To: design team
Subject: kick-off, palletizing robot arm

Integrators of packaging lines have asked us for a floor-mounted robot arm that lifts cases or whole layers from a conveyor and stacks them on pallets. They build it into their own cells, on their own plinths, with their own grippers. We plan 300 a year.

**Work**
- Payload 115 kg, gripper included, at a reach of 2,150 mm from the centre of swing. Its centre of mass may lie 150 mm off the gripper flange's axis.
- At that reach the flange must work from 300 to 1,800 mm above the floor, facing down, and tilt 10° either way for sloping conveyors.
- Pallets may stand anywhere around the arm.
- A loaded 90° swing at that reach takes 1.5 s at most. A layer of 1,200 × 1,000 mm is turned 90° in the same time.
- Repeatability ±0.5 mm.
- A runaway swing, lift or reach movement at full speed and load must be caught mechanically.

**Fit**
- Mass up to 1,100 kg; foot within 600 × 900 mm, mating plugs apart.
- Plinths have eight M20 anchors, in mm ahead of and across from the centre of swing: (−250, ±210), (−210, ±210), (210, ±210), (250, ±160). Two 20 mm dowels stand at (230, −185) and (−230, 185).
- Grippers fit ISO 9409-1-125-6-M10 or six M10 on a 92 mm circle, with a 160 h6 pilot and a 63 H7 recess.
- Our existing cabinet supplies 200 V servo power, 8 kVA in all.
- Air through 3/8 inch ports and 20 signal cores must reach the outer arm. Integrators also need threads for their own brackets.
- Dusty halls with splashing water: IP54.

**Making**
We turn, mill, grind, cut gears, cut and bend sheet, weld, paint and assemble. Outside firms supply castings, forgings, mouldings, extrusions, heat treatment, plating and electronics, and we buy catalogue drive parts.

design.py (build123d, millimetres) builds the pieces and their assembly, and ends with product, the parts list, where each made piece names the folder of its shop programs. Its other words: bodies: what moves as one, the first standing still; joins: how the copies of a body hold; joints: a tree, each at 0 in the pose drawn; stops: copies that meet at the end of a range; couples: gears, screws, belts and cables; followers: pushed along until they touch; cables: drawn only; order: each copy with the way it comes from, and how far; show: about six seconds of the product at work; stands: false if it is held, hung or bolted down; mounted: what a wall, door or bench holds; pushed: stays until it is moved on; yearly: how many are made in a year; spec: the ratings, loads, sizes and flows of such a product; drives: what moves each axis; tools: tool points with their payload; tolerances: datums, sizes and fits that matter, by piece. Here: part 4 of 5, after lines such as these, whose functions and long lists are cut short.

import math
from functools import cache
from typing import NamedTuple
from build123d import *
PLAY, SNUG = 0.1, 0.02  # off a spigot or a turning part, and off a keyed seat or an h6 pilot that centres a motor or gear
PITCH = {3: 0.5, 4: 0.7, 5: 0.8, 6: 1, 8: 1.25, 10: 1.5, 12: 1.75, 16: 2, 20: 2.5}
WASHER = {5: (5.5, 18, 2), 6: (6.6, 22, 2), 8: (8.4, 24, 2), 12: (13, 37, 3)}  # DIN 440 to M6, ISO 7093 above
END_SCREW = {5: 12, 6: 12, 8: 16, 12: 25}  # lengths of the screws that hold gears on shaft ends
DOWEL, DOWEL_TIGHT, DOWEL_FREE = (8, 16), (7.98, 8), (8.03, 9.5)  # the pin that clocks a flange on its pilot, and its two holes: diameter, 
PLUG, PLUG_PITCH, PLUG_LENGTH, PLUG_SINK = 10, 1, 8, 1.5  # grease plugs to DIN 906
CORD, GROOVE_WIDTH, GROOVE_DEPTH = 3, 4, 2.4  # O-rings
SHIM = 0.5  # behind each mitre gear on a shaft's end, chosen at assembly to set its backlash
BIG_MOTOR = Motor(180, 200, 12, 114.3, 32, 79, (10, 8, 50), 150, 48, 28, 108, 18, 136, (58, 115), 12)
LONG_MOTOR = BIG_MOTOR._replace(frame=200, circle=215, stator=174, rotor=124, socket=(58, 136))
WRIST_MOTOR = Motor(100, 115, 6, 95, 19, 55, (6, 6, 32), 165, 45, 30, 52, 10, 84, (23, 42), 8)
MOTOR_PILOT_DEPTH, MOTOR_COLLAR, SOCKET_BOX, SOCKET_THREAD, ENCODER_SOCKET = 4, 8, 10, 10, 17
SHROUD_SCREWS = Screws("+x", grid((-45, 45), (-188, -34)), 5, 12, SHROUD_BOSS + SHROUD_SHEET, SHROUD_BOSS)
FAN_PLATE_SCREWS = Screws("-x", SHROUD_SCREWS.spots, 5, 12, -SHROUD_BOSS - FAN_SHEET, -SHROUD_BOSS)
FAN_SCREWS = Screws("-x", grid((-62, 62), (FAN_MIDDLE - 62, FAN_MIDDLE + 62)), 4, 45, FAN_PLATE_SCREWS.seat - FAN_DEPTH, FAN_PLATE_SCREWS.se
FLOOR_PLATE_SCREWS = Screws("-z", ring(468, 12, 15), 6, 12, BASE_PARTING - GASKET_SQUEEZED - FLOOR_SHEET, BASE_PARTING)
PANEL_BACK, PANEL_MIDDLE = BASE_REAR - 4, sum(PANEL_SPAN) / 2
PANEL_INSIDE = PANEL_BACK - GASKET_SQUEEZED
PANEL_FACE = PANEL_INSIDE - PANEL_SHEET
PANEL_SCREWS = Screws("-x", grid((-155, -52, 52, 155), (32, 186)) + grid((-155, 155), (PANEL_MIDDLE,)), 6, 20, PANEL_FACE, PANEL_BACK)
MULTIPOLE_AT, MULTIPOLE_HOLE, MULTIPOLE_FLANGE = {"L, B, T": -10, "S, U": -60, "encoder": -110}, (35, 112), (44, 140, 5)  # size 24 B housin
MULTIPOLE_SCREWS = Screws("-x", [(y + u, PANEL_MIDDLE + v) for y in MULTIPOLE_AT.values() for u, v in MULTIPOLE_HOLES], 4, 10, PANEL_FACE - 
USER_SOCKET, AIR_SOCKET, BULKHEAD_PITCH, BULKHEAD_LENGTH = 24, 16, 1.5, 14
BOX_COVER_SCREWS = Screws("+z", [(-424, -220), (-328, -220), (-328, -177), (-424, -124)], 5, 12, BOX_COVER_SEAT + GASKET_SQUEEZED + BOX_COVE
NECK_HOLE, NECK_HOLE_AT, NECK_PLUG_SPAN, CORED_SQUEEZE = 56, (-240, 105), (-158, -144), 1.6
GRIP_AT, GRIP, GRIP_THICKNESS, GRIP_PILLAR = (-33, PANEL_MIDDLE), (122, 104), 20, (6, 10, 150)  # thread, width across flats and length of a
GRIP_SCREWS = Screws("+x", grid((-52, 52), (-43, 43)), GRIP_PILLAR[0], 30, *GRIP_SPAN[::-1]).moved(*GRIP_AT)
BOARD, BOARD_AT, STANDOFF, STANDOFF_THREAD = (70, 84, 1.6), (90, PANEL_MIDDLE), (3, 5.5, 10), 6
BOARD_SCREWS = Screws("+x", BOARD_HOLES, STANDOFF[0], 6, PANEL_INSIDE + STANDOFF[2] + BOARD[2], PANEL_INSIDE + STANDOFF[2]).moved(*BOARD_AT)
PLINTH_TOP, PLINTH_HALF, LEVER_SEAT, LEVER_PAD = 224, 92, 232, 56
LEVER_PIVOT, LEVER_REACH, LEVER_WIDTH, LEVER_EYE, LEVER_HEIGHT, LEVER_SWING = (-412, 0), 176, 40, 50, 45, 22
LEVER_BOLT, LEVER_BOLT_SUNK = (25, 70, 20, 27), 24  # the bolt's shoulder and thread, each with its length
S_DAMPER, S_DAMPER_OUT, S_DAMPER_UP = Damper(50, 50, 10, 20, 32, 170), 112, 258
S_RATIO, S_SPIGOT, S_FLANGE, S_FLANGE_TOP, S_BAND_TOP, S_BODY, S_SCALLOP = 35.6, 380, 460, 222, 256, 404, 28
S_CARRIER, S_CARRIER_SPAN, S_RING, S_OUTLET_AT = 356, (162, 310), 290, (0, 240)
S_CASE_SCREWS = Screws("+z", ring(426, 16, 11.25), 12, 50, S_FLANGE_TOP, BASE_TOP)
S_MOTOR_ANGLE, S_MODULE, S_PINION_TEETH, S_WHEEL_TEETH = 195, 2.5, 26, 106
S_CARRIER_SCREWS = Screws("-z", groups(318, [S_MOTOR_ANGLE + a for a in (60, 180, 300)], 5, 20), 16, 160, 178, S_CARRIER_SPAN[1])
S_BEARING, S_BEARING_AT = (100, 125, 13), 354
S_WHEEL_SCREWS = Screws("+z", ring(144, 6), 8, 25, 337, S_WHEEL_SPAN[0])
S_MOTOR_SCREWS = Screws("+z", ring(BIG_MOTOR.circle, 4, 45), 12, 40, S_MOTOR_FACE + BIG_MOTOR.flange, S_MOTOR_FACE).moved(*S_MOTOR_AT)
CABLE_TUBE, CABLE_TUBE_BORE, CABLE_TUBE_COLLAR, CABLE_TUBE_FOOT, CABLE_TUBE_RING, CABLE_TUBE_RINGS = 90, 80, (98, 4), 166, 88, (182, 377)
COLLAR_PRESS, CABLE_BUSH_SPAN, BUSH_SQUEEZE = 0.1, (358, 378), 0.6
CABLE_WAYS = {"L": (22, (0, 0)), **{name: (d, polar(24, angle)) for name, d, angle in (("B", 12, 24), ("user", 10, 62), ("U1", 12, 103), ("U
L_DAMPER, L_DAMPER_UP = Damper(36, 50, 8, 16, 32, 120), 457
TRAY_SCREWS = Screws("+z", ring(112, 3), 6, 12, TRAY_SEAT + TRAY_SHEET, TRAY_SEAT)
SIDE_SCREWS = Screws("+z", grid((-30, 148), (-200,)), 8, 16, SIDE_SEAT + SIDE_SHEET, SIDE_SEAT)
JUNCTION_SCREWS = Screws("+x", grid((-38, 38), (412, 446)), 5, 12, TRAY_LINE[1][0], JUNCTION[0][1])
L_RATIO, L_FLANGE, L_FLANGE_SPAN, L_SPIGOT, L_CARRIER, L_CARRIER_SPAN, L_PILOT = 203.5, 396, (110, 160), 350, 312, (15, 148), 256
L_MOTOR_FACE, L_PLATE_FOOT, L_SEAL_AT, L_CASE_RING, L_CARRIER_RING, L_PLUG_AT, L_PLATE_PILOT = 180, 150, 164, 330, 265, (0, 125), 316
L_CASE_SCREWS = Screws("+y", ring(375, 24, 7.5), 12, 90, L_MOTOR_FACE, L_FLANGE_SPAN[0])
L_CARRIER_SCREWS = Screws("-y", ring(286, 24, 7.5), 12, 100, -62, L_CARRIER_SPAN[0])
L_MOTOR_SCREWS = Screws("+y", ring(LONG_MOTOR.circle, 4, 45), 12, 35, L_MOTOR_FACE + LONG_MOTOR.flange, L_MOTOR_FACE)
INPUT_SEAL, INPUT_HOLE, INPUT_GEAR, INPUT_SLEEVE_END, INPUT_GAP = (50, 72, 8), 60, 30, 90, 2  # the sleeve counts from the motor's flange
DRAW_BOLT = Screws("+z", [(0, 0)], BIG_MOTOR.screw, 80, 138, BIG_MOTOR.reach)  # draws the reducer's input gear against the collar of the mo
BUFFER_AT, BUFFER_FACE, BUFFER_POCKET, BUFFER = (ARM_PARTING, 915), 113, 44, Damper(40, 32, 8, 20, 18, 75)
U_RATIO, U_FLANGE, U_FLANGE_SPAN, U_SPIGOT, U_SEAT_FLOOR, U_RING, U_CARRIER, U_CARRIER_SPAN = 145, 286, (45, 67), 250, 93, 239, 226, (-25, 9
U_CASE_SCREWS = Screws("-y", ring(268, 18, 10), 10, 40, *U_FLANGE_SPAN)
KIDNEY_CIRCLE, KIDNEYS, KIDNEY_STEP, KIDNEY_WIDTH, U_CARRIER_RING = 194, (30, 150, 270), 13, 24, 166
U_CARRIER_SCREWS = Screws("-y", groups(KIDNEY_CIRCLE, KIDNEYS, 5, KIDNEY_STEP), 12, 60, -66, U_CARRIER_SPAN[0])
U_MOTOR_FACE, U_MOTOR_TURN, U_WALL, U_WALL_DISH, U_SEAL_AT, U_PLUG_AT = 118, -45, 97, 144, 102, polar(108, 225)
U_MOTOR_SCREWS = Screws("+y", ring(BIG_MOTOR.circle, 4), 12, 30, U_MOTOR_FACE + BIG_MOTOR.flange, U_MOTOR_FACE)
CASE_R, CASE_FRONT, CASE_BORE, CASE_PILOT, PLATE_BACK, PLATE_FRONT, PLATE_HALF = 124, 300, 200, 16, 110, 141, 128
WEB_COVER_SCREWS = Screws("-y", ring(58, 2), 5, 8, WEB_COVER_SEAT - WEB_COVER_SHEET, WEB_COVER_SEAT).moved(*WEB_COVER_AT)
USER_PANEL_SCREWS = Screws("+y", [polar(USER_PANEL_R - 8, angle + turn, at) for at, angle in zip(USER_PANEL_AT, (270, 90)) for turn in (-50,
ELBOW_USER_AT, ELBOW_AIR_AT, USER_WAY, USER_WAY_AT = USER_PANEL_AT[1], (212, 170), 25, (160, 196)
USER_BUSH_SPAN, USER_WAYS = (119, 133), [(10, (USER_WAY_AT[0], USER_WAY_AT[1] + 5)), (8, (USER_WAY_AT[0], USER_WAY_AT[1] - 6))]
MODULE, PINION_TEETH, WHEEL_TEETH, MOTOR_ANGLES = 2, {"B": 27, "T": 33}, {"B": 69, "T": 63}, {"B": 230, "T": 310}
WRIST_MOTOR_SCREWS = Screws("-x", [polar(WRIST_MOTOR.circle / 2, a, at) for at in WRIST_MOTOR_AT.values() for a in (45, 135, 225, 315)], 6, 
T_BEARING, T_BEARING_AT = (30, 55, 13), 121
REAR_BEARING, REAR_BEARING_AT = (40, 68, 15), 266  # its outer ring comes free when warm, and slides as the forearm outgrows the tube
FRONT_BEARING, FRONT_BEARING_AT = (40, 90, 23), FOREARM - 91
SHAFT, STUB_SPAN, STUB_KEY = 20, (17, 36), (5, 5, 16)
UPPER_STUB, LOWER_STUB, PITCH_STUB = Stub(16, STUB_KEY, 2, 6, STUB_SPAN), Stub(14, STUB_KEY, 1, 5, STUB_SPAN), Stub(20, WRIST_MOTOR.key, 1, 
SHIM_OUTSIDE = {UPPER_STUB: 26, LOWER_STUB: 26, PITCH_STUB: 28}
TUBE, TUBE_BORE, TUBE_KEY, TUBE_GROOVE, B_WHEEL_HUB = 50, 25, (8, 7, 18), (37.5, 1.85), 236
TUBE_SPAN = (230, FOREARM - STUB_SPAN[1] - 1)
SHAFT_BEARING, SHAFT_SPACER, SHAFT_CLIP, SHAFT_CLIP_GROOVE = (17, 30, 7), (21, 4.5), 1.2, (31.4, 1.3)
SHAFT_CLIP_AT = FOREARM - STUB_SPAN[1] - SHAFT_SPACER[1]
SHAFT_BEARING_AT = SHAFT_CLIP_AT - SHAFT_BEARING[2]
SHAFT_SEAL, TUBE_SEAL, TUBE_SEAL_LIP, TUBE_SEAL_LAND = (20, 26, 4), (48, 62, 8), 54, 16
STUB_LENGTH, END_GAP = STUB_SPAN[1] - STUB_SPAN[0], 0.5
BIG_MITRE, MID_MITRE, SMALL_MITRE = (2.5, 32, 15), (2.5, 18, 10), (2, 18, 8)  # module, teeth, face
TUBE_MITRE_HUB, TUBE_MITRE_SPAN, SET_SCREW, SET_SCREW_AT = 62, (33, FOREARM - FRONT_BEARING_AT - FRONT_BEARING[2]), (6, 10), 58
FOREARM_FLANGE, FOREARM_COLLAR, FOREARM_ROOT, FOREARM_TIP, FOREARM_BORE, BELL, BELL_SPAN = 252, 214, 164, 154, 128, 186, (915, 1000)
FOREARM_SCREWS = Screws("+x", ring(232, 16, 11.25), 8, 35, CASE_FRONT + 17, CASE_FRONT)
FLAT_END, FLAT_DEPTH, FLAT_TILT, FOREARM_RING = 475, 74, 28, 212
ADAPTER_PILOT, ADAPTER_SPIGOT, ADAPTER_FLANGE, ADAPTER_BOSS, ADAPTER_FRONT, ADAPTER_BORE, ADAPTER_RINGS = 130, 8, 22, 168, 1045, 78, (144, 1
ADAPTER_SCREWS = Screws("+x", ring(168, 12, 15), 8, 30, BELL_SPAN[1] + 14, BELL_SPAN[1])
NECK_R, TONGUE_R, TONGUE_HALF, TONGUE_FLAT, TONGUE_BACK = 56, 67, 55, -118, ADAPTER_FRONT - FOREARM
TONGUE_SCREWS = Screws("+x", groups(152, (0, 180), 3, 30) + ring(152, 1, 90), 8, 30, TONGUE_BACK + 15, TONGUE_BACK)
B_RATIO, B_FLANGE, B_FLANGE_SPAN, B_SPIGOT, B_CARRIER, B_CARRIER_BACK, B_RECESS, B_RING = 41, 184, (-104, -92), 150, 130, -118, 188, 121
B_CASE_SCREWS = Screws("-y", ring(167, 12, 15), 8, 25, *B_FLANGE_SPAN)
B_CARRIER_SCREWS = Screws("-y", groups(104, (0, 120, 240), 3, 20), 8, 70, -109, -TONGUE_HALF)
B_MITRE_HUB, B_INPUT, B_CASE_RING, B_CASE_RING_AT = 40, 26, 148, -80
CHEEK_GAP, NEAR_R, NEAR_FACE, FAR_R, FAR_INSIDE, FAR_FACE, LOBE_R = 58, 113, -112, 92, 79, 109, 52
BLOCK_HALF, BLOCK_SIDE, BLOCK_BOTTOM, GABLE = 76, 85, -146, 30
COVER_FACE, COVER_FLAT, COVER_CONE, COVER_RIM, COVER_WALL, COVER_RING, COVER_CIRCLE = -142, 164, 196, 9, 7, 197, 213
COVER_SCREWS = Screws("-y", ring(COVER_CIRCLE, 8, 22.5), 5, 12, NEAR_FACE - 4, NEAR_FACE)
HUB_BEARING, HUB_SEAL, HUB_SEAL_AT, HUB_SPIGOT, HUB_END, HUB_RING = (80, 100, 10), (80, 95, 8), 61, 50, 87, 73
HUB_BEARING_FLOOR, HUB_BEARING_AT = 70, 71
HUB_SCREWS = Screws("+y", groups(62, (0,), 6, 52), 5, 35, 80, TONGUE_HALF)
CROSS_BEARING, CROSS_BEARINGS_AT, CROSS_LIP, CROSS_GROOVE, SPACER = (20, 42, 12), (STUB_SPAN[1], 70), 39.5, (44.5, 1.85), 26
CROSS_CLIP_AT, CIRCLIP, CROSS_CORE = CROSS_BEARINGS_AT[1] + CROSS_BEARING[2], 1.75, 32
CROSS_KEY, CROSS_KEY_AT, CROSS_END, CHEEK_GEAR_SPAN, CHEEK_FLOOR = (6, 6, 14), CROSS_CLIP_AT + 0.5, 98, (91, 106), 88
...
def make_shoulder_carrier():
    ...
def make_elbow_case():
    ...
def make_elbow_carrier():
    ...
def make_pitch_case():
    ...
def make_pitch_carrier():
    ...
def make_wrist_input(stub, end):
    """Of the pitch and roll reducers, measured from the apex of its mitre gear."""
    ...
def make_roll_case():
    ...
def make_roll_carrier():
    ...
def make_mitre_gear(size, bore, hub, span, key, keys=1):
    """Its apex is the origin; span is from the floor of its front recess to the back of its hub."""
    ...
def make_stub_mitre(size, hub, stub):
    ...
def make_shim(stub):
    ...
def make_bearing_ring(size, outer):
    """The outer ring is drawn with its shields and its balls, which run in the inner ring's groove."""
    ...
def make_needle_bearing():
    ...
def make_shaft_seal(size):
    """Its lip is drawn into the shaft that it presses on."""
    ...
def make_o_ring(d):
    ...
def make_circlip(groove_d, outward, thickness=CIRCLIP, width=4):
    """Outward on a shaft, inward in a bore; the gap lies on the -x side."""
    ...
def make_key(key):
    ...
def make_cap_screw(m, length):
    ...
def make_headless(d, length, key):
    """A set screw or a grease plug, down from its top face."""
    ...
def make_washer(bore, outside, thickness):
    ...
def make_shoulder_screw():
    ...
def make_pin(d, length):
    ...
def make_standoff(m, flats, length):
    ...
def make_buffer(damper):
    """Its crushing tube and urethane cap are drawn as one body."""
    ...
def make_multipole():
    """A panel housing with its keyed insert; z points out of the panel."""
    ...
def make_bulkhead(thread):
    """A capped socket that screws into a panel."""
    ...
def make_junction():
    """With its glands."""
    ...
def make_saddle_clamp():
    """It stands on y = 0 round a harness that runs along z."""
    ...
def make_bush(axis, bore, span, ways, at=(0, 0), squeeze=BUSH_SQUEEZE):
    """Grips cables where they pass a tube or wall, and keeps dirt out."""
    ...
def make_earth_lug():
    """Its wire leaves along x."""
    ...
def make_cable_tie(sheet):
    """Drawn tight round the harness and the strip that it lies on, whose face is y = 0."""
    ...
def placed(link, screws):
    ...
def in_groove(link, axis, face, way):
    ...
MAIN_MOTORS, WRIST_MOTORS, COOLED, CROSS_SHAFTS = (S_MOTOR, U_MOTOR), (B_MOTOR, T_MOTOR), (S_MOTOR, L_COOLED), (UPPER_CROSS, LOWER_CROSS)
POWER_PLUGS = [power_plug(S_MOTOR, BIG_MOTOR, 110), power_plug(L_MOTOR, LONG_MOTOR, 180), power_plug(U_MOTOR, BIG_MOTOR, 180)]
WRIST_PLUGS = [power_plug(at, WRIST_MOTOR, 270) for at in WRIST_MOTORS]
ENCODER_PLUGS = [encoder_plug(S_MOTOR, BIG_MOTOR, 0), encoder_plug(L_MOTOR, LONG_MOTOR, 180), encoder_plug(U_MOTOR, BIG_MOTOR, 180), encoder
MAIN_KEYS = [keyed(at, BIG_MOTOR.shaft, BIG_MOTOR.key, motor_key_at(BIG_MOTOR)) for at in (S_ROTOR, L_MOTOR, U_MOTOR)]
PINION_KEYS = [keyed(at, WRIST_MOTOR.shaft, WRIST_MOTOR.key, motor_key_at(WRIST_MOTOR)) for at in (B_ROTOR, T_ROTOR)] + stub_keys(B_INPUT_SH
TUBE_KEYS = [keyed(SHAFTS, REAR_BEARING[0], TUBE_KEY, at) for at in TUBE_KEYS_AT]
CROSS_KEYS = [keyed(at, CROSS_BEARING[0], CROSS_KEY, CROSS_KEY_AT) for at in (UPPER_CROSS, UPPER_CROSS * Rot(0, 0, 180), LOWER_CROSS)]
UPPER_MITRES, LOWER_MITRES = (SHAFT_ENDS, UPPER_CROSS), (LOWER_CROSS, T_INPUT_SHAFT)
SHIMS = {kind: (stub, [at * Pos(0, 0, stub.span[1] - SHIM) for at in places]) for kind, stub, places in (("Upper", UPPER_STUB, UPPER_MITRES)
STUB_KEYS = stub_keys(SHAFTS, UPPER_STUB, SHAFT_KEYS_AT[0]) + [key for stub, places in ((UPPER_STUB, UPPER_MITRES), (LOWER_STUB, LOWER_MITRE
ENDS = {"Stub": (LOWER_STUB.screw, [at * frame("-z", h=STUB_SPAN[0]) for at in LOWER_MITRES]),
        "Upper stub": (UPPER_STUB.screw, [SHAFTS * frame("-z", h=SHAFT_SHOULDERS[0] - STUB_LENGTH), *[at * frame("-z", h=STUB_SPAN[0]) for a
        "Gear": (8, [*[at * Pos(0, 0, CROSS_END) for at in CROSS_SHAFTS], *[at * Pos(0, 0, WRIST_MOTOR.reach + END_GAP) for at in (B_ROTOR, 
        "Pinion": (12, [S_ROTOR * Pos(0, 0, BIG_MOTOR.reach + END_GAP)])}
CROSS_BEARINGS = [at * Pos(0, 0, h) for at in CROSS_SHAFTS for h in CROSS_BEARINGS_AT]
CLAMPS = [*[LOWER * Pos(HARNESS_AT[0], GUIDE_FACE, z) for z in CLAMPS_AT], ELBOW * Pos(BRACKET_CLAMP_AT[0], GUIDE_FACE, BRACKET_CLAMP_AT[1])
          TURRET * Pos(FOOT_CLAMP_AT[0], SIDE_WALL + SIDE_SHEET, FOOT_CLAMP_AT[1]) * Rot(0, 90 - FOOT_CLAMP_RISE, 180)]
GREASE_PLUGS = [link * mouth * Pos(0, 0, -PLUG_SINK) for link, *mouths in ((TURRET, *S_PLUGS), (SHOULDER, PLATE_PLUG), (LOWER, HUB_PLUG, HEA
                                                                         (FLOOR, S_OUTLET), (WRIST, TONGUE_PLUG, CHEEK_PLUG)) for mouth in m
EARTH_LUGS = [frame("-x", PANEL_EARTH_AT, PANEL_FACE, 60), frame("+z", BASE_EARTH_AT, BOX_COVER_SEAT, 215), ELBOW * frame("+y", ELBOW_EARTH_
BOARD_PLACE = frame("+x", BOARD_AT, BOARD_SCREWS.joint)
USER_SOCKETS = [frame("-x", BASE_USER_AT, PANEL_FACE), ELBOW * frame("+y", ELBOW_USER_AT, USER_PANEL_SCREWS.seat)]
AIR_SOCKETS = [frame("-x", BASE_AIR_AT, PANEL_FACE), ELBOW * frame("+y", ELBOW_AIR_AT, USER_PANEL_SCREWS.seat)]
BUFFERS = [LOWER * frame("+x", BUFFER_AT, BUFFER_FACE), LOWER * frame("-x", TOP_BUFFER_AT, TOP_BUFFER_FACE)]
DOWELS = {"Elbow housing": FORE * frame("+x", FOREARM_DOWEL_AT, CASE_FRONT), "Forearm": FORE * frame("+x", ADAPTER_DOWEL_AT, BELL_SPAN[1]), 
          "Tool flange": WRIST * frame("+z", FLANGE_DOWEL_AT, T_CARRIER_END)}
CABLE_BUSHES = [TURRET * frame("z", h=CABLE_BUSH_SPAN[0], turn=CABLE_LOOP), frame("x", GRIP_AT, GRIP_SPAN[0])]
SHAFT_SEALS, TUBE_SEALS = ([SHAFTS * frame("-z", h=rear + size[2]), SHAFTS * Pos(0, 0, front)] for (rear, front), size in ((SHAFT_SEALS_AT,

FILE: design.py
# Each pattern of screws, with the links or pieces that it is measured from
SCREWS = {
    "Swivel case screw": (S_CASE_SCREWS, [FLOOR]), "Floor plate screw": (FLOOR_PLATE_SCREWS, [FLOOR]), "Connector plate screw": (PANEL_SCREWS, [FLOOR]),
    "Multipole screw": (MULTIPOLE_SCREWS, [FLOOR]), "Board screw": (BOARD_SCREWS, [FLOOR]), "Grip screw": (GRIP_SCREWS, [FLOOR]), "Earth screw": (EARTH_SCREW, EARTH_LUGS[:3]), "Turret earth screw": (TURRET_EARTH_SCREW, [TURRET]),
    "Box cover screw": (BOX_COVER_SCREWS, [FLOOR]), "Centre gear screw": (S_WHEEL_SCREWS, [TURRET]), "Draw bolt": (DRAW_BOLT, [L_MOTOR, U_MOTOR]), "Web cover screw": (WEB_COVER_SCREWS, [ELBOW]),
    "Swivel carrier screw": (S_CARRIER_SCREWS, [TURRET]), "Swivel motor screw": (S_MOTOR_SCREWS, [TURRET]),
    "Tray screw": (TRAY_SCREWS, [TURRET]), "Side bracket screw": (SIDE_SCREWS, [TURRET]), "Turret junction screw": (JUNCTION_SCREWS, [TURRET]),
    "Shroud screw": (SHROUD_SCREWS, [S_MOTOR]), "Fan plate screw": (FAN_PLATE_SCREWS, COOLED), "Fan screw": (FAN_SCREWS, COOLED),
    "Shoulder case screw": (L_CASE_SCREWS, [SHOULDER]), "Shoulder motor screw": (L_MOTOR_SCREWS, [SHOULDER]),
    "Shoulder carrier screw": (L_CARRIER_SCREWS, [LOWER]), "Post screw": (POST_SCREWS, [LOWER]), "Guide screw": (GUIDE_SCREWS, [LOWER]), "Clamp screw": (CLAMP_SCREWS, CLAMPS),
    "Elbow carrier screw": (U_CARRIER_SCREWS, [HEAD_END]), "Elbow case screw": (U_CASE_SCREWS, [ELBOW]), "Elbow motor screw": (U_MOTOR_SCREWS, [ELBOW]),
    "User plate screw": (USER_PANEL_SCREWS, [ELBOW]), "Elbow bracket screw": (BRACKET_SCREWS, [ELBOW]),
    "Wrist motor screw": (WRIST_MOTOR_SCREWS, [FORE]), "Forearm screw": (FOREARM_SCREWS, [FORE]), "Adapter screw": (ADAPTER_SCREWS, [FORE]),
    "Wrist base screw": (TONGUE_SCREWS, [WRIST]), "Pitch carrier screw": (B_CARRIER_SCREWS, [WRIST]), "Pitch hub screw": (HUB_SCREWS, [WRIST]),
    "Pitch case screw": (B_CASE_SCREWS, [WRIST]), "Pitch cover screw": (COVER_SCREWS, [WRIST]), "Gear cover screw": (GEAR_COVER_SCREWS, [WRIST]),
    "Roll case screw": (T_CASE_SCREWS, [WRIST]), "Flange screw": (FLANGE_SCREWS, [WRIST]),
}


def screw_places(name):
    screws, links = SCREWS[name]
    return [at for link in links for at in placed(link, screws)]


def screw(name):
    return make_cap_screw(SCREWS[name][0].m, SCREWS[name][0].length)


if __name__ == "__main__":
    main_stator, main_rotor, main_brake, main_encoder = make_stator(BIG_MOTOR), make_rotor(BIG_MOTOR), make_brake(BIG_MOTOR), make_encoder(BIG_MOTOR)
    shoulder_stator, shoulder_rotor, shoulder_brake, shoulder_encoder = make_stator(LONG_MOTOR), make_rotor(LONG_MOTOR), make_brake(LONG_MOTOR), make_encoder(LONG_MOTOR)
    wrist_stator, wrist_rotor, wrist_brake, wrist_encoder = make_stator(WRIST_MOTOR), make_rotor(WRIST_MOTOR), make_brake(WRIST_MOTOR), make_encoder(WRIST_MOTOR)
    power_connector, wrist_connector, encoder_connector = make_angled_plug(BIG_MOTOR.socket[0]), make_angled_plug(WRIST_MOTOR.socket[0]), make_angled_plug(ENCODER_SOCKET)
    fan_plate, fan, multipole, saddle_clamp, cable_tie = make_fan_plate(), make_fan(), make_multipole(), make_saddle_clamp(), make_cable_tie(GUIDE_SHEET)
    mid_mitre, small_mitre, upper_shim, lower_shim = make_stub_mitre(MID_MITRE, 30, UPPER_STUB), make_stub_mitre(SMALL_MITRE, 26, LOWER_STUB), make_shim(UPPER_STUB), make_shim(LOWER_STUB)
    bearing_spacer, cross_inner, cross_outer = make_bearing_spacer(), make_bearing_ring(CROSS_BEARING, False), make_bearing_ring(CROSS_BEARING, True)
    main_key, pinion_key, tube_key, cross_key, stub_key = make_key(BIG_MOTOR.key), make_key(WRIST_MOTOR.key), make_key(TUBE_KEY), make_key(CROSS_KEY), make_key(STUB_KEY)
    main_ring, wrist_ring, tube_ring = make_o_ring(BIG_MOTOR.seal), make_o_ring(WRIST_MOTOR.seal), make_o_ring(CABLE_TUBE_RING)
    input_seal, bore_circlip, earth_lug = make_shaft_seal(INPUT_SEAL), make_circlip(CROSS_GROOVE[0], False), make_earth_lug()
    pillar, standoff, grease_plug, user_socket, air_socket = make_standoff(*GRIP_PILLAR), make_standoff(*STANDOFF), make_headless(PLUG, PLUG_LENGTH, 5), make_bulkhead(USER_SOCKET), make_bulkhead(AIR_SOCKET)
    dowel, buffer, swivel_buffer, shoulder_buffer = make_pin(*DOWEL), make_buffer(BUFFER), make_buffer(S_DAMPER), make_buffer(L_DAMPER)
    shaft_seal, tube_seal = make_shaft_seal(SHAFT_SEAL), make_shaft_seal(TUBE_SEAL)
    cable_bush = make_bush("z", CABLE_TUBE_BORE, (0, CABLE_BUSH_SPAN[1] - CABLE_BUSH_SPAN[0]), CABLE_WAYS.values())
    assembly = Compound(children=[
        FLOOR * make_base(),  # Base-1
        FLOOR * make_floor_plate(),  # Floor plate-1
        FLOOR * make_floor_gasket(),  # Floor gasket-1
        FLOOR * make_connector_gasket(),  # Connector gasket-1
        FLOOR * make_connector_plate(),  # Connector plate-1
        FLOOR * make_box_gasket(),  # Box gasket-1
        FLOOR * make_box_cover(),  # Box cover-1
        FLOOR * make_bush("y", NECK_HOLE, NECK_PLUG_SPAN, [], NECK_HOLE_AT, CORED_SQUEEZE),  # Neck plug-1
        *[frame("-x", (y, PANEL_MIDDLE), PANEL_FACE) * multipole for y in MULTIPOLE_AT.values()],  # Multipole socket
        *[at * user_socket for at in USER_SOCKETS],  # User socket
        *[at * air_socket for at in AIR_SOCKETS],  # Air port
        *[frame("+x", at, PANEL_INSIDE) * standoff for at in BOARD_SCREWS.spots],  # Standoff
        *[frame("+x", at, PANEL_INSIDE) * pillar for at in GRIP_SCREWS.spots],  # Grip pillar
        FLOOR * make_cable_grip(),  # Cable grip-1
        BOARD_PLACE * make_battery_board(),  # Battery board-1
        *[at * earth_lug for at in EARTH_LUGS],  # Earth lug
        *[at * Pos(0, 0, LUG_PALM[1]) * make_washer(*TOOTHED_WASHER) for at in EARTH_LUGS],  # Earth washer
        Pos(*LEVER_PIVOT, LEVER_SEAT) * make_stop_lever(),  # Stop lever-1
        Pos(*LEVER_PIVOT, LEVER_SEAT - LEVER_BOLT_SUNK) * make_shoulder_screw(),  # Lever bolt-1
        *[at * swivel_buffer for at in S_DAMPERS],  # Swivel buffer
        FLOOR * make_swivel_case(),  # Swivel reducer case-1
        TURRET * make_swivel_carrier(),  # Swivel reducer carrier-1
        TURRET * make_swivel_input(),  # Swivel reducer input-1
        TURRET * make_centre_gear(),  # Centre gear-1
        Pos(0, 0, S_BEARING_AT) * make_bearing_ring(S_BEARING, False),  # Centre bearing inner ring-1
        Pos(0, 0, S_BEARING_AT) * make_bearing_ring(S_BEARING, True),  # Centre bearing outer ring-1
        TURRET * make_turret(),  # Turret-1
        TURRET * make_cable_tube(),  # Cable tube-1
        *[at * cable_bush for at in CABLE_BUSHES],  # Cable bush
        TURRET * make_cable_tray(),  # Cable tray-1
        TURRET * make_side_bracket(),  # Side bracket-1
        TURRET * make_junction(),  # Turret junction-1
        *[TURRET * at * shoulder_buffer for at in L_DAMPERS],  # Shoulder buffer
        *[at * main_stator for at in MAIN_MOTORS],  # Main stator
        *[at * main_rotor for at in (S_ROTOR, U_MOTOR)],  # Main rotor
        *[at * Pos(0, 0, -BIG_MOTOR.stator) * main_brake for at in MAIN_MOTORS],  # Main brake
        *[at * Pos(0, 0, -BIG_MOTOR.stator - BIG_MOTOR.brake) * main_encoder for at in MAIN_MOTORS],  # Main encoder
        S_ROTOR * make_swivel_pinion(),  # Swivel pinion-1
        S_MOTOR * make_motor_shroud(),  # Motor shroud-1
        *[at * fan_plate for at in COOLED],  # Fan plate
        *[at * fan for at in COOLED],  # Fan
        L_MOTOR * shoulder_stator,  # Shoulder stator-1
        L_MOTOR * shoulder_rotor,  # Shoulder rotor-1
        L_MOTOR * Pos(0, 0, -LONG_MOTOR.stator) * shoulder_brake,  # Shoulder brake-1
        L_MOTOR * Pos(0, 0, -LONG_MOTOR.stator - LONG_MOTOR.brake) * shoulder_encoder,  # Shoulder encoder-1
        SHOULDER * make_motor_plate(),  # Motor plate-1
        LOWER * make_shoulder_carrier(),  # Shoulder reducer carrier-1
        L_MOTOR * make_input_gear(L_MOTOR_FACE - L_CARRIER_SPAN[0]),  # Shoulder reducer input-1
        SHOULDER * make_shoulder_case(),  # Shoulder reducer case-1
        *[link * frame("-y", h=y + INPUT_SEAL[2]) * input_seal for link, y in ((SHOULDER, L_SEAL_AT), (ELBOW, U_SEAL_AT))],  # Input seal
        LOWER * make_lower_arm(),  # Lower arm-1
        *[at * buffer for at in BUFFERS],  # Buffer
        LOWER * make_guide_post(),  # Guide post-1
        LOWER * make_guide_block(),  # Guide block-1
        LOWER * make_harness_guide(),  # Harness guide-1
        *[at * saddle_clamp for at in CLAMPS],  # Harness clamp
        *[LOWER * Pos(HARNESS_AT[0], GUIDE_FACE, z) * cable_tie for z in TIES_AT],  # Cable tie
        CLAMPS[2] * Pos(0, 0, BRACKET_TIE_AT) * make_cable_tie(BRACKET_SHEET),  # Bracket tie-1
        HEAD_END * make_elbow_carrier(),  # Elbow reducer carrier-1
        U_MOTOR * make_input_gear(U_MOTOR_FACE - U_CARRIER_SPAN[0]),  # Elbow reducer input-1
        ELBOW * make_elbow_case(),  # Elbow reducer case-1
        ELBOW * make_elbow_housing(),  # Elbow housing-1
        ELBOW * make_user_plate(),  # User plate-1
        ELBOW * make_web_cover(),  # Web cover-1
        ELBOW * make_bush("x", USER_WAY, USER_BUSH_SPAN, USER_WAYS, USER_WAY_AT),  # Elbow bush-1
        ELBOW * make_elbow_bracket(),  # Elbow bracket-1
        *[at * wrist_stator for at in WRIST_MOTORS],  # Wrist stator
        *[at * wrist_rotor for at in (B_ROTOR, T_ROTOR)],  # Wrist rotor
        *[at * Pos(0, 0, -WRIST_MOTOR.stator) * wrist_brake for at in WRIST_MOTORS],  # Wrist brake
        *[at * Pos(0, 0, -WRIST_MOTOR.stator - WRIST_MOTOR.brake) * wrist_encoder for at in WRIST_MOTORS],  # Wrist encoder
        *[at * power_connector for at in POWER_PLUGS],  # Power plug
        *[at * wrist_connector for at in WRIST_PLUGS],  # Wrist power plug
        *[at * encoder_connector for at in ENCODER_PLUGS],  # Encoder plug
        B_ROTOR * make_pitch_pinion(),  # Pitch pinion-1
        T_ROTOR * make_roll_pinion(),  # Roll pinion-1
        SHAFTS * make_pitch_wheel(),  # Pitch wheel-1
        SHAFTS * make_roll_wheel(),  # Roll wheel-1
        SHAFTS * make_drive_tube(),  # Drive tube-1
        SHAFTS * make_drive_shaft(),  # Drive shaft-1
        SHAFTS * Pos(0, 0, SHAFT_BEARING_AT) * make_bearing_ring(SHAFT_BEARING, False),  # Shaft bearing inner ring-1
        SHAFTS * Pos(0, 0, SHAFT_BEARING_AT) * make_bearing_ring(SHAFT_BEARING, True),  # Shaft bearing outer ring-1
        SHAFTS * Pos(0, 0, SHAFT_CLIP_AT) * make_circlip(SHAFT_CLIP_GROOVE[0], False, SHAFT_CLIP, 3),  # Tube circlip-1
        SHAFTS * make_shaft_spacer(),  # Shaft spacer-1
        *[at * shaft_seal for at in SHAFT_SEALS],  # Shaft seal
        *[at * tube_seal for at in TUBE_SEALS],  # Tube seal
        SHAFTS * Pos(0, 0, B_WHEEL_HUB - CIRCLIP) * make_circlip(TUBE_GROOVE[0], True),  # Shaft circlip-1
        SHAFTS * Pos(0, 0, T_BEARING_AT) * make_bearing_ring(T_BEARING, False),  # Roll wheel bearing inner ring-1
        SHAFTS * Pos(0, 0, T_BEARING_AT) * make_bearing_ring(T_BEARING, True),  # Roll wheel bearing outer ring-1
        SHAFTS * Pos(0, 0, REAR_BEARING_AT) * make_bearing_ring(REAR_BEARING, False),  # Rear bearing inner ring-1
        SHAFTS * Pos(0, 0, REAR_BEARING_AT) * make_bearing_ring(REAR_BEARING, True),  # Rear bearing outer ring-1
        SHAFTS * Pos(0, 0, FRONT_BEARING_AT) * make_bearing_ring(FRONT_BEARING, False),  # Front bearing inner ring-1
        SHAFTS * Pos(0, 0, FRONT_BEARING_AT) * make_bearing_ring(FRONT_BEARING, True),  # Front bearing outer ring-1
        SHAFTS * Pos(0, 0, TUBE_SPAN[0]) * make_needle_bearing(),  # Needle bearing-1
        FORE * make_forearm(),  # Forearm-1
        FORE * make_adapter(),  # Adapter-1
        WRIST * make_wrist_base(),  # Wrist base-1
        *[at * Pos(0, 0, -DOWEL_TIGHT[1]) * dowel for at in DOWELS.values()],  # Dowel
        SHAFT_ENDS * make_mitre_gear(BIG_MITRE, FRONT_BEARING[0], TUBE_MITRE_HUB, TUBE_MITRE_SPAN, TUBE_KEY),  # Tube mitre gear-1
        SHAFT_ENDS * frame("+y", (0, SET_SCREW_AT), (FRONT_BEARING[0] - SNUG) / 2 + SET_SCREW[1]) * make_headless(*SET_SCREW, 3),  # Set screw-1
        B_INPUT_SHAFT * make_stub_mitre(BIG_MITRE, B_MITRE_HUB, PITCH_STUB),  # Pitch mitre gear-1
        B_INPUT_SHAFT * make_wrist_input(PITCH_STUB, -B_CARRIER_BACK),  # Pitch reducer input-1
        WRIST * make_pitch_carrier(),  # Pitch reducer carrier-1
        WRIST * make_pitch_case(),  # Pitch reducer case-1
        WRIST * make_wrist_body(),  # Wrist body-1
        WRIST * make_pitch_cover(),  # Pitch cover-1
        WRIST * make_pitch_hub(),  # Pitch hub-1
        WRIST * frame("+y", h=HUB_SEAL_AT) * make_shaft_seal(HUB_SEAL),  # Hub seal-1
        WRIST * frame("+y", h=HUB_BEARING_AT) * make_bearing_ring(HUB_BEARING, False),  # Hub bearing inner ring-1
        WRIST * frame("+y", h=HUB_BEARING_AT) * make_bearing_ring(HUB_BEARING, True),  # Hub bearing outer ring-1
        *[at * mid_mitre for at in UPPER_MITRES],  # Upper mitre gear
        *[at * small_mitre for at in LOWER_MITRES],  # Lower mitre gear
        *[at * upper_shim for at in SHIMS["Upper"][1]],  # Upper shim
        *[at * lower_shim for at in SHIMS["Lower"][1]],  # Lower shim
        *[at * make_shim(PITCH_STUB) for at in SHIMS["Pitch"][1]],  # Pitch shim
        UPPER_CROSS * make_upper_cross_shaft(),  # Upper cross shaft-1
        LOWER_CROSS * make_cross_shaft(),  # Cross shaft-1
        *[at * bearing_spacer for at in CROSS_SHAFTS],  # Bearing spacer
        *[at * cross_inner for at in CROSS_BEARINGS],  # Cross bearing inner ring
        *[at * cross_outer for at in CROSS_BEARINGS],  # Cross bearing outer ring
        *[at * Pos(0, 0, CROSS_CLIP_AT) * bore_circlip for at in CROSS_SHAFTS],  # Bore circlip
        UPPER_CROSS * make_upper_cheek_gear(),  # Upper cheek gear-1
        LOWER_CROSS * make_lower_cheek_gear(),  # Lower cheek gear-1
        WRIST * make_gear_gasket(),  # Gear gasket-1
        WRIST * make_gear_cover(),  # Gear cover-1
        T_INPUT_SHAFT * make_wrist_input(LOWER_STUB, -T_BODY_END - 7 - CROSS_DROP),  # Roll reducer input-1
        WRIST * make_roll_case(),  # Roll reducer case-1
        WRIST * make_roll_carrier(),  # Roll reducer carrier-1
        WRIST * make_tool_flange(),  # Tool flange-1
        *[at * main_key for at in MAIN_KEYS],  # Main key
        *[at * pinion_key for at in PINION_KEYS],  # Pinion key
        *[at * tube_key for at in TUBE_KEYS],  # Tube key
        *[at * cross_key for at in CROSS_KEYS],  # Cheek gear key
        *[at * stub_key for at in STUB_KEYS],  # Stub key
        *[at * make_washer(*WASHER[5]) for at in ENDS["Stub"][1]],  # Stub washer
        *[at * Pos(0, 0, WASHER[5][2]) * make_cap_screw(5, END_SCREW[5]) for at in ENDS["Stub"][1]],  # Stub screw
        *[at * make_washer(*WASHER[6]) for at in ENDS["Upper stub"][1]],  # Upper stub washer
        *[at * Pos(0, 0, WASHER[6][2]) * make_cap_screw(6, END_SCREW[6]) for at in ENDS["Upper stub"][1]],  # Upper stub screw
        *[at * make_washer(*WASHER[8]) for at in ENDS["Gear"][1]],  # Gear washer
        *[at * Pos(0, 0, WASHER[8][2]) * make_cap_screw(8, END_SCREW[8]) for at in ENDS["Gear"][1]],  # Gear screw
        *[at * make_washer(*WASHER[12]) for at in ENDS["Pinion"][1]],  # Pinion washer
        *[at * Pos(0, 0, WASHER[12][2]) * make_cap_screw(12, END_SCREW[12]) for at in ENDS["Pinion"][1]],  # Pinion screw

        *[at * grease_plug for at in GREASE_PLUGS],  # Grease plug
        *[in_groove(at, "z", 0, -1) * main_ring for at in (S_MOTOR, L_MOTOR, U_MOTOR)],  # Main motor O-ring
        *[in_groove(at, "z", MOTOR_PILOT_DEPTH - PLAY, -1) * wrist_ring for at in WRIST_MOTORS],  # Wrist motor O-ring
        *[Pos(0, 0, z) * tube_ring for z in CABLE_TUBE_RINGS],  # Cable tube O-ring
        in_groove(TURRET, "z", S_CARRIER_SPAN[1], -1) * make_o_ring(S_RING),  # Swivel O-ring-1
        in_groove(LOWER, "y", L_CARRIER_SPAN[0], 1) * make_o_ring(L_CARRIER_RING),  # Shoulder carrier O-ring-1
        in_groove(SHOULDER, "y", L_FLANGE_SPAN[1], -1) * make_o_ring(L_CASE_RING),  # Shoulder case O-ring-1
        in_groove(HEAD_END, "y", U_CARRIER_SPAN[0], 1) * make_o_ring(U_CARRIER_RING),  # Elbow carrier O-ring-1
        in_groove(ELBOW, "y", U_SEAT_FLOOR - PLAY, -1) * make_o_ring(U_RING),  # Elbow case O-ring-1
        in_groove(FORE, "x", CASE_FRONT, 1) * make_o_ring(FOREARM_RING),  # Forearm O-ring-1
        in_groove(FORE, "x", BELL_SPAN[1], 1) * make_o_ring(ADAPTER_RINGS[0]),  # Adapter O-ring-1
        in_groove(FORE, "x", ADAPTER_FRONT, -1) * make_o_ring(ADAPTER_RINGS[1]),  # Wrist base O-ring-1
        in_groove(WRIST, "y", -TONGUE_HALF, -1) * make_o_ring(B_RING),  # Pitch O-ring-1
        WRIST * frame("y", h=B_CASE_RING_AT) * make_o_ring(B_CASE_RING),  # Pitch case O-ring-1
        in_groove(WRIST, "y", TONGUE_HALF, -1) * make_o_ring(HUB_RING),  # Hub O-ring-1
        in_groove(WRIST, "y", NEAR_FACE, -1) * make_o_ring(COVER_RING),  # Cover O-ring-1
        in_groove(WRIST, "z", BLOCK_BOTTOM, -1) * make_o_ring(T_RING),  # Roll O-ring-1
        *[at * screw("Swivel case screw") for at in screw_places("Swivel case screw")],  # Swivel case screw
        *[at * screw("Floor plate screw") for at in screw_places("Floor plate screw")],  # Floor plate screw
        *[at * screw("Connector plate screw") for at in screw_places("Connector plate screw")],  # Connector plate screw
        *[at * screw("Multipole screw") for at in screw_places("Multipole screw")],  # Multipole screw
        *[at * screw("Board screw") for at in screw_places("Board screw")],  # Board screw
        *[at * screw("Grip screw") for at in screw_places("Grip screw")],  # Grip screw
        *[at * screw("Box cover screw") for at in screw_places("Box cover screw")],  # Box cover screw
        *[at * screw("Web cover screw") for at in screw_places("Web cover screw")],  # Web cover screw
        *[at * screw("Draw bolt") for at in screw_places("Draw bolt")],  # Draw bolt
        *[at * screw("Earth screw") for at in screw_places("Earth screw")],  # Earth screw
        *[at * screw("Turret earth screw") for at in screw_places("Turret earth screw")],  # Turret earth screw
        *[at * screw("Centre gear screw") for at in screw_places("Centre gear screw")],  # Centre gear screw
        *[at * screw("Swivel carrier screw") for at in screw_places("Swivel carrier screw")],  # Swivel carrier screw
        *[at * screw("Swivel motor screw") for at in screw_places("Swivel motor screw")],  # Swivel motor screw
        *[at * screw("Tray screw") for at in screw_places("Tray screw")],  # Tray screw
        *[at * screw("Side bracket screw") for at in screw_places("Side bracket screw")],  # Side bracket screw
        *[at * screw("Turret junction screw") for at in screw_places("Turret junction screw")],  # Turret junction screw
        *[at * screw("Shroud screw") for at in screw_places("Shroud screw")],  # Shroud screw
        *[at * screw("Fan plate screw") for at in screw_places("Fan plate screw")],  # Fan plate screw
        *[at * screw("Fan screw") for at in screw_places("Fan screw")],  # Fan screw
        *[at * screw("Shoulder carrier screw") for at in screw_places("Shoulder carrier screw")],  # Shoulder carrier screw
        *[at * screw("Shoulder motor screw") for at in screw_places("Shoulder motor screw")],  # Shoulder motor screw
        *[at * screw("Shoulder case screw") for at in screw_places("Shoulder case screw")],  # Shoulder case screw
        *[at * screw("Post screw") for at in screw_places("Post screw")],  # Post screw
        *[at * screw("Guide screw") for at in screw_places("Guide screw")],  # Guide screw
        *[at * screw("Clamp screw") for at in screw_places("Clamp screw")],  # Clamp screw
        *[at * screw("Elbow carrier screw") for at in screw_places("Elbow carrier screw")],  # Elbow carrier screw
        *[at * screw("Elbow case screw") for at in screw_places("Elbow case screw")],  # Elbow case screw
        *[at * screw("Elbow motor screw") for at in screw_places("Elbow motor screw")],  # Elbow motor screw
        *[at * screw("User plate screw") for at in screw_places("User plate screw")],  # User plate screw
        *[at * screw("Elbow bracket screw") for at in screw_places("Elbow bracket screw")],  # Elbow bracket screw
        *[at * screw("Wrist motor screw") for at in screw_places("Wrist motor screw")],  # Wrist motor screw
        *[at * screw("Forearm screw") for at in screw_places("Forearm screw")],  # Forearm screw
        *[at * screw("Adapter screw") for at in screw_places("Adapter screw")],  # Adapter screw
        *[at * screw("Wrist base screw") for at in screw_places("Wrist base screw")],  # Wrist base screw
        *[at * screw("Pitch carrier screw") for at in screw_places("Pitch carrier screw")],  # Pitch carrier screw
        *[at * screw("Pitch hub screw") for at in screw_places("Pitch hub screw")],  # Pitch hub screw
        *[at * screw("Pitch case screw") for at in screw_places("Pitch case screw")],  # Pitch case screw
        *[at * screw("Pitch cover screw") for at in screw_places("Pitch cover screw")],  # Pitch cover screw
        *[at * screw("Gear cover screw") for at in screw_places("Gear cover screw")],  # Gear cover screw
        *[at * screw("Roll case screw") for at in screw_places("Roll case screw")],  # Roll case screw
        *[at * screw("Flange screw") for at in screw_places("Flange screw")],  # Flange screw
    ])


# The product

BLUE, BLACK, STEEL = "#3a55b4 paint", "#1c1c1e paint", "ground steel"
UP, DOWN, NEAR, FAR, AHEAD, BEHIND = (0, 0, 1), (0, 0, -1), (0, -1, 0), (0, 1, 0), (1, 0, 0), (-1, 0, 0)
S_GEARING, WRIST_GEARING, CHEEK_GEARING = S_WHEEL_TEETH / S_PINION_TEETH, {axis: WHEEL_TEETH[axis] / teeth for axis, teeth in PINION_TEETH.items()}, LOWER_TEETH / UPPER_TEETH


def spot(link, *at):
    return [round(v, 3) for v in (link * Pos(*at or (0, 0, 0))).position]


def heading(link, *way):
    return [round(v, 5) for v in ((link * Pos(*way)).position - link.position).normalized()]


def copies(name, *numbers):
    return [f"{name}-{n}" for n in numbers or (1,)]


def ones(*names):
    return [f"{name}-1" for name in names]


def screws_of(*names):
    return [f"{name}-{n + 1}" for name in names for n in range(len(screw_places(name)))]


def rings(bearing, n=1):
    return [f"{bearing} bearing inner ring-{n}", f"{bearing} bearing outer ring-{n}"]


def thread(male, d, pitch, axis, at, h0, h1):
    return {"male": male, "d": d, "pitch": pitch, "from": list(point(axis, *at, h0)), "to": list(point(axis, *at, h1))}


def tapped_holes(*patterns, through=None):
    return [thread(False, s.m, PITCH[s.m], s.side, at, s.joint, s.joint + s.way * s.tapped if through is None else through) for s in patterns for at in s.spots]


def bought(name, finish, grams, material="steel", threads=None):
    return {"bought": name, "material": material, "finish": finish, "grams": grams, **({"threads": threads} if threads else {})}


def motor_pieces(kind, motor, name, grams):
    (at, root), (encoder_at, encoder_root), bosses = power_socket(motor), encoder_socket(motor), motor.frame >= BIG_MOTOR.frame
    threads = {"stator": [thread(True, motor.socket[0], 1, "y", at, root, root + SOCKET_THREAD), *tapped_holes(*shroud_rows(motor, 1, BIG_MOTOR.stator - motor.stator) * bosses)],
               "rotor": [thread(False, motor.screw, PITCH[motor.screw], "z", (0, 0), motor.reach, motor.reach - END_SCREW[motor.screw])],
               "brake": tapped_holes(*shroud_rows(motor, 0, BIG_MOTOR.stator) * bosses), "encoder": [thread(True, ENCODER_SOCKET, 1, "y", encoder_at, encoder_root, encoder_root + SOCKET_THREAD)]}
    return {f"{kind} {part}": bought(name, STEEL if part == "rotor" else BLACK, mass, threads=holes) for (part, holes), mass in zip(threads.items(), grams)}


def reducer_pieces(kind, name, grams, **threads):
    return {f"{kind} reducer {part}": bought(name, BLUE if part == "case" else STEEL, mass, threads=threads.get(part)) for part, mass in zip(("case", "carrier", "input"), grams)}


def bearing_pieces(kind, name, grams):
    return {f"{kind} bearing {part} ring": bought(name, STEEL, round(grams * share), "bearing steel") for part, share in (("inner", 0.35), ("outer", 0.65))}


def stub_thread(stub):
    return [thread(False, stub.screw, PITCH[stub.screw], "z", (0, 0), stub.span[0] + END_GAP, stub.span[0] + END_GAP + END_SCREW[stub.screw])]


def buffer_piece(damper, grams):
    d, height, m, stud, stroke, force = damper
    return bought(f"deformation damper for emergency stops {d} x {height}, stud M{m} x {stud}, aluminium crushing tube with urethane cap, {force} kN over {stroke} mm, {force * stroke} J", "#26357d paint", grams, "aluminium",
                  [thread(True, m, PITCH[m], "z", (0, 0), 0, -stud)])


def standoff_piece(size, material, finish, grams):
    m, flats, length = size
    return bought(f"male-female hexagon standoff M{m} x {length} + {STANDOFF_THREAD}, {flats} across flats, {finish}", finish, grams, material,
                  [thread(True, m, PITCH[m], "z", (0, 0), -1.5 * PITCH[m], -STANDOFF_THREAD), thread(False, m, PITCH[m], "z", (0, 0), length, length - 2 * m)])


def plug_piece(name, d, grams):
    return bought(name, "nickel", grams, "zinc", [thread(False, d, 1, "z", (0, 0), 0, SOCKET_THREAD + 1)])


def key_piece(key):
    return bought("parallel key DIN6885 A {} x {} x {}, steel C45".format(*key), "steel", round(math.prod(key) * 0.0075))


def mitre_piece(size, bore, key, keys, grams, threads=None):
    return bought(f"ground mitre gear, module {size[0]}, {size[1]} teeth, bore {bore} with {('one keyway', 'two keyways')[keys - 1]} {key[0]} wide, hardened steel", "blackened steel", grams, threads=threads)


O_RINGS = {"Main motor": BIG_MOTOR.seal, "Wrist motor": WRIST_MOTOR.seal, "Cable tube": CABLE_TUBE_RING, "Swivel": S_RING, "Shoulder carrier": L_CARRIER_RING, "Shoulder case": L_CASE_RING, "Elbow carrier": U_CARRIER_RING,
           "Elbow case": U_RING, "Forearm": FOREARM_RING, "Adapter": ADAPTER_RINGS[0], "Wrist base": ADAPTER_RINGS[1], "Pitch": B_RING, "Pitch case": B_CASE_RING, "Hub": HUB_RING, "Cover": COVER_RING, "Roll": T_RING}
PAINTED = ("Swivel case screw", "Shoulder case screw", "Shoulder carrier screw", "Elbow carrier screw", "Forearm screw", "Adapter screw", "Wrist base screw", "Pitch cover screw", "Gear cover screw", "Roll case screw", "Post screw",
           "Box cover screw", "Web cover screw")
HIGH_TENSILE = ("Flange screw", *[name for name in SCREWS if name.endswith(("case screw", "carrier screw"))])
MADE = [
    ("ductile iron", BLUE, ["Base", "Turret", "Lower arm", "Elbow housing", "Wrist body"]),
    ("aluminium A356", BLUE, ["Forearm", "Wrist base"]),
    ("aluminium 6061-T6", BLUE, ["Adapter", "Pitch cover", "Gear cover", "Guide post"]),
    ("aluminium 6061-T6", "black anodised", ["Guide block"]),
    ("aluminium 6061-T6", "aluminium", ["Cable grip"]),
    ("alloy steel 42CrMo4", STEEL, ["Centre gear", "Swivel pinion", "Pitch pinion", "Roll pinion", "Pitch wheel", "Roll wheel", "Upper cheek gear", "Lower cheek gear"]),
    ("hardened shaft steel", STEEL, ["Drive shaft"]),
    ("alloy steel 42CrMo4", "steel", ["Drive tube", "Cross shaft", "Upper cross shaft", "Pitch hub"]),
    ("steel C45", "steel", ["Bearing spacer", "Shaft spacer"]),
    ("alloy steel 42CrMo4", "zinc steel", ["Stop lever"]),
    ("steel C45", "zinc steel", ["Cable tube"]),
    ("steel C45", "brass", ["Tool flange"]),
    ("steel C45", BLUE, ["Motor plate"]),
    ("mild steel S235", BLUE, ["Floor plate", "Connector plate", "User plate", "Box cover", "Web cover"]),
    ("mild steel S235", BLACK, ["Motor shroud", "Fan plate", "Cable tray", "Side bracket", "Harness guide", "Elbow bracket"]),
    ("rubber NBR", "black rubber", ["Connector gasket", "Gear gasket", "Floor gasket", "Box gasket"]),
    ("FR4", "green plastic", ["Battery board"]),
]
PIECES = {
    **{name: {"folder": name.lower().replace(" ", "_"), "material": material, "finish": finish} for material, finish, names in MADE for name in names},
    **motor_pieces("Main", BIG_MOTOR, "AC servo motor 200 V 4.4 kW, 28.4 N m, peak 71 N m, with oil seal, 24 V brake 43 N m and absolute encoder, with thermal protector", (11500, 6000, 5000, 500)),
    **motor_pieces("Shoulder", LONG_MOTOR, "AC servo motor 200 V 7 kW, 45 N m, peak 92 N m, with 24 V brake 73 N m and absolute encoder, with thermal protector", (17500, 9500, 6500, 500)),
    **motor_pieces("Wrist", WRIST_MOTOR, "AC servo motor 200 V 1.5 kW, 4.9 N m, peak 14.7 N m, with oil seal, 24 V brake 7.8 N m and absolute encoder, with thermal protector", (3200, 1400, 1100, 300)),
    **reducer_pieces("Swivel", f"hollow cycloidal reducer with main bearings and output seal, {S_RATIO}:1, 3136 N m, peak 7840 N m", (25000, 50000, 4000),
                     case=[thread(False, PLUG, PLUG_PITCH, "y", S_OUTLET_AT, S_FLANGE / 2, S_FLANGE / 2 - PLUG_SINK - PLUG_LENGTH - 3 * PLUG_PITCH)], input=tapped_holes(S_WHEEL_SCREWS, through=S_CARRIER_SPAN[1] + PLAY)),
    **reducer_pieces("Shoulder", f"cycloidal reducer with main bearings and output seal, {L_RATIO}:1, 7000 N m, peak 17500 N m", (23000, 78000, 1000), carrier=tapped_holes(L_CARRIER_SCREWS)),
    **reducer_pieces("Elbow", f"cycloidal reducer with main bearings and output seal, {U_RATIO}:1, 3724 N m, peak 9310 N m", (10000, 27000, 1000), carrier=tapped_holes(U_CARRIER_SCREWS)),
    **reducer_pieces("Pitch", f"cycloidal reducer with main bearings and output seal, {B_RATIO}:1, 600 N m, peak 1500 N m", (2600, 5100, 300), input=stub_thread(PITCH_STUB)),
    **reducer_pieces("Roll", f"cycloidal reducer with main bearings and output seal, {T_RATIO}:1, 245 N m, peak 612 N m", (3000, 2300, 200), carrier=tapped_holes(FLANGE_SCREWS), input=stub_thread(LOWER_STUB)),
    **bearing_pieces("Centre", "thin section bearing 100 x 125 x 13, radial, 18.3 kN", 307),
    **bearing_pieces("Hub", "thin section bearing 80 x 100 x 10, radial, 15 kN", 152),
    **bearing_pieces("Roll wheel", "deep groove ball bearing 6006, 30 x 55 x 13", 115),
    **bearing_pieces("Rear", "deep groove ball bearing 6008-2RS, 40 x 68 x 15", 190),
    **bearing_pieces("Front", "deep groove ball bearing 6308-2RS, 40 x 90 x 23", 635),
    **bearing_pieces("Cross", "deep groove ball bearing 6004, 20 x 42 x 12", 69),
    **bearing_pieces("Shaft", "deep groove ball bearing 61903, 17 x 30 x 7", 18),
    "Needle bearing": bought("drawn cup needle bearing HK2016, 20 x 26 x 16", "steel", 19),
    "Tube mitre gear": mitre_piece(BIG_MITRE, FRONT_BEARING[0], TUBE_KEY, 1, 560, [thread(False, SET_SCREW[0], 1, "y", (0, SET_SCREW_AT), TUBE_MITRE_HUB / 2, FRONT_BEARING[0] / 2)]),
    **{f"{kind} mitre gear": mitre_piece(size, stub.d, stub.key, stub.keys, grams) for kind, size, stub, grams in (("Pitch", BIG_MITRE, PITCH_STUB, 600), ("Upper", MID_MITRE, UPPER_STUB, 110), ("Lower", SMALL_MITRE, LOWER_STUB, 70))},
    **{f"{kind} shim": bought(f"shim ring {stub.d} x {SHIM_OUTSIDE[stub]} x {SHIM}, steel, from a set in steps of 0.05", "steel", 1.3) for kind, (stub, _) in SHIMS.items()},
    "Input seal": bought("rotary shaft seal 50 x 72 x 8, type A, nbr", "black rubber", 37, "rubber"),
    "Tube seal": bought("rotary shaft seal {} x {} x {}, type A, nbr".format(*TUBE_SEAL), "black rubber", 22, "rubber"),
    "Shaft seal": bought("rotary shaft seal {} x {} x {}, type G for needle bearings, nbr".format(*SHAFT_SEAL), "black rubber", 1.8, "rubber"),
    "Hub seal": bought("rotary shaft seal {} x {} x {}, type A, nbr".format(*HUB_SEAL), "black rubber", 35, "rubber"),
    **{f"{place} O-ring": {"bought": f"ORING {d - CORD}x{CORD}"} for place, d in O_RINGS.items()},
    "Main key": key_piece(BIG_MOTOR.key), "Pinion key": key_piece(WRIST_MOTOR.key), "Tube key": key_piece(TUBE_KEY), "Cheek gear key": key_piece(CROSS_KEY), "Stub key": key_piece(STUB_KEY),
    "Shaft circlip": {**bought("shaft circlip DIN 471 40 x 1.75, groove 37.5 x 1.85", "blackened steel", 6, "spring steel"), "flexible": True},
    "Tube circlip": {**bought("bore circlip DIN 472 30 x 1.2, groove 31.4 x 1.3", "blackened steel", 2, "spring steel"), "flexible": True},
    "Bore circlip": {**bought("bore circlip DIN 472 42 x 1.75, groove 44.5 x 1.85", "blackened steel", 5, "spring steel"), "flexible": True},
    **{f"{kind} washer": {"bought": f"large or penny washer {'DIN440' if m <= 6 else 'ISO7093'} M{m}, {WASHER[m][1]} x {WASHER[m][2]}, zinc steel", "material": "steel", "finish": "zinc steel"} for kind, (m, _) in ENDS.items()},
    **{f"{kind} screw": {"bought": f"ISO4762 M{m}x{END_SCREW[m]}, with thread lock"} for kind, (m, _) in ENDS.items()},
    "Set screw": {"bought": "ISO4026 M{}x{}, with thread lock".format(*SET_SCREW)}, "Dowel": {"bought": "ISO2338 {}x{}".format(*DOWEL)},
    "Lever bolt": bought("shoulder screw {} x {}, M{}, ISO 7379, 12.9".format(*LEVER_BOLT), "blackened steel", 450, threads=[thread(True, LEVER_BOLT[2], PITCH[LEVER_BOLT[2]], "z", (0, 0), 0, -LEVER_BOLT[3])]),
    "Grease plug": bought("taper screw plug DIN906 M10x1, steel, hexagon socket 5", "zinc steel", 4, threads=[thread(True, PLUG, PLUG_PITCH, "z", (0, 0), 0, -PLUG_LENGTH)]),
    "Standoff": standoff_piece(STANDOFF, "brass", "brass", 0.7), "Grip pillar": standoff_piece(GRIP_PILLAR, "steel", "zinc steel", 100),
    "Buffer": buffer_piece(BUFFER, 75), "Swivel buffer": buffer_piece(S_DAMPER, 190), "Shoulder buffer": buffer_piece(L_DAMPER, 100),
    "Fan": bought("axial fan 140 x 38, 24 V 12 W, IP55, with finger guard", "black plastic", 480, "PBT-GF30"),
    "Multipole socket": bought("heavy-duty panel connector, size 24 B, with flange gasket, keyed modular inserts that give each phase 40, 100 or 140 A, signal contacts and earth contact, 500 V, IP65", "grey paint", 480, "aluminium"),
    "User socket": bought("capped circular panel connector M24, 24 pins, 60 V 3 A, IP67", "nickel", 70, "brass", [thread(True, USER_SOCKET, BULKHEAD_PITCH, "z", (0, 0), 0, -BULKHEAD_LENGTH)]),
    "Air port": bought("plugged bulkhead air fitting M16, Rc 3/8 to 8 mm tube", "brass", 45, "brass", [thread(True, AIR_SOCKET, BULKHEAD_PITCH, "z", (0, 0), 0, -BULKHEAD_LENGTH)]),
    "Power plug": plug_piece("angled motor plug M58, keyed, 6 pins for phases, earth and brake, 630 V 150 A", BIG_MOTOR.socket[0], 680),
    "Wrist power plug": plug_piece("angled motor plug M23, keyed, 6 pins for phases, earth and brake, 630 V 30 A", WRIST_MOTOR.socket[0], 95),
    "Encoder plug": plug_piece("angled signal plug M17, keyed, 12 pins, 60 V 3 A", ENCODER_SOCKET, 45),
    "Turret junction": bought("die-cast terminal box 125 x 80 x 57 with one M25 and nine M12 cable glands, terminals for 60 V 3 A and earth, IP65", BLACK, 640, "aluminium", tapped_holes(JUNCTION_SCREWS)),
    "Harness clamp": bought(f"two-hole saddle clamp for {HARNESS} mm, {CLAMP_WIDTH} wide, zinc steel", "zinc steel", 45),
    "Cable bush": {**bought("split grommet for nine cables, 80 x 20, nbr", "black rubber", 88, "rubber"), "flexible": True},
    "Elbow bush": {**bought("split grommet for two cables, 25 x 14, nbr", "black rubber", 7, "rubber"), "flexible": True},
    "Neck plug": {**bought(f"blind grommet {NECK_HOLE} x 14, nbr", "#1d2a66 rubber", 42, "rubber"), "flexible": True},
    "Earth lug": bought("bare ring terminal 6 mm2, M6", "tin", 2, "copper, tinned"),
    "Earth washer": bought("toothed lock washer DIN 6798 A, M6, 11 x 0.7, zinc steel", "zinc steel", 0.4, "spring steel"),
    **{name: {**bought("cable tie 7.6 x 370, nylon, 540 N", "black plastic", 4, "PA6"), "flexible": True} for name in ("Cable tie", "Bracket tie")},
    **{name: {"bought": f"ISO4762 M{pattern.m}x{pattern.length}" + ", class 12.9" * (name in HIGH_TENSILE) + ", with thread lock" * (pattern is DRAW_BOLT or abs(pattern.seat - pattern.joint) < pattern.m and "earth" not in name.lower()),
              "finish": "#26357d paint" if name in PAINTED else "blackened steel"} for name, (pattern, _) in SCREWS.items()},
}


def motor_case(kind, n=1):
    return [f"{kind} {part}-{n}" for part in ("stator", "brake", "encoder")]


def end_fixing(kind, *numbers):
    return copies(f"{kind} washer", *numbers) + copies(f"{kind} screw", *numbers)


def cross_set(n):
    return [f"Bearing spacer-{n}", *end_fixing("Gear", n), *copies("Cross bearing inner ring", 2 * n - 1, 2 * n)]


BODIES = {
    "base": ones("Base"),
    "stop lever": ones("Stop lever"),
    "turret": [*ones("Turret", "Swivel reducer carrier", "Swivel O-ring", "Centre bearing outer ring", "Cable tube", "Cable bush", "Cable tray", "Motor shroud", "Side bracket", "Turret junction", "Motor plate", "Shoulder reducer case",
                     "Shoulder case O-ring", "Input seal", "Turret earth screw"), "Earth lug-4", "Earth washer-4", "Harness clamp-4", *copies("Clamp screw", 7, 8), *copies("Shoulder buffer", 1, 2), *copies("Grease plug", 1, 2, 3), *motor_case("Main"), *motor_case("Shoulder"),
               *[copy for name in ("Fan plate", "Fan", "Cable tube O-ring", "Main motor O-ring", "Power plug", "Encoder plug") for copy in copies(name, 1, 2)],
               *screws_of("Swivel carrier screw", "Swivel motor screw", "Tray screw", "Side bracket screw", "Turret junction screw", "Shroud screw", "Fan plate screw", "Fan screw",
                          "Shoulder case screw", "Shoulder motor screw")],
    "centre gear": [*ones("Centre gear", "Swivel reducer input", "Centre bearing inner ring"), *screws_of("Centre gear screw")],
    "S rotor": ones("Main rotor", "Swivel pinion", "Main key", "Pinion washer", "Pinion screw"),
    "L rotor": [*ones("Shoulder rotor", "Shoulder reducer input", "Draw bolt"), "Main key-2"],
    "lower arm": [*ones("Lower arm", "Shoulder reducer carrier", "Shoulder carrier O-ring", "Elbow reducer carrier", "Elbow carrier O-ring", "Guide post", "Guide block", "Harness guide"), *copies("Buffer", 1, 2), *copies("Harness clamp", 1, 2),
                  *copies("Clamp screw", 1, 2, 3, 4), *copies("Cable tie", 1, 2, 3, 4), *copies("Grease plug", 4, 5), *screws_of("Shoulder carrier screw", "Elbow carrier screw", "Post screw", "Guide screw")],
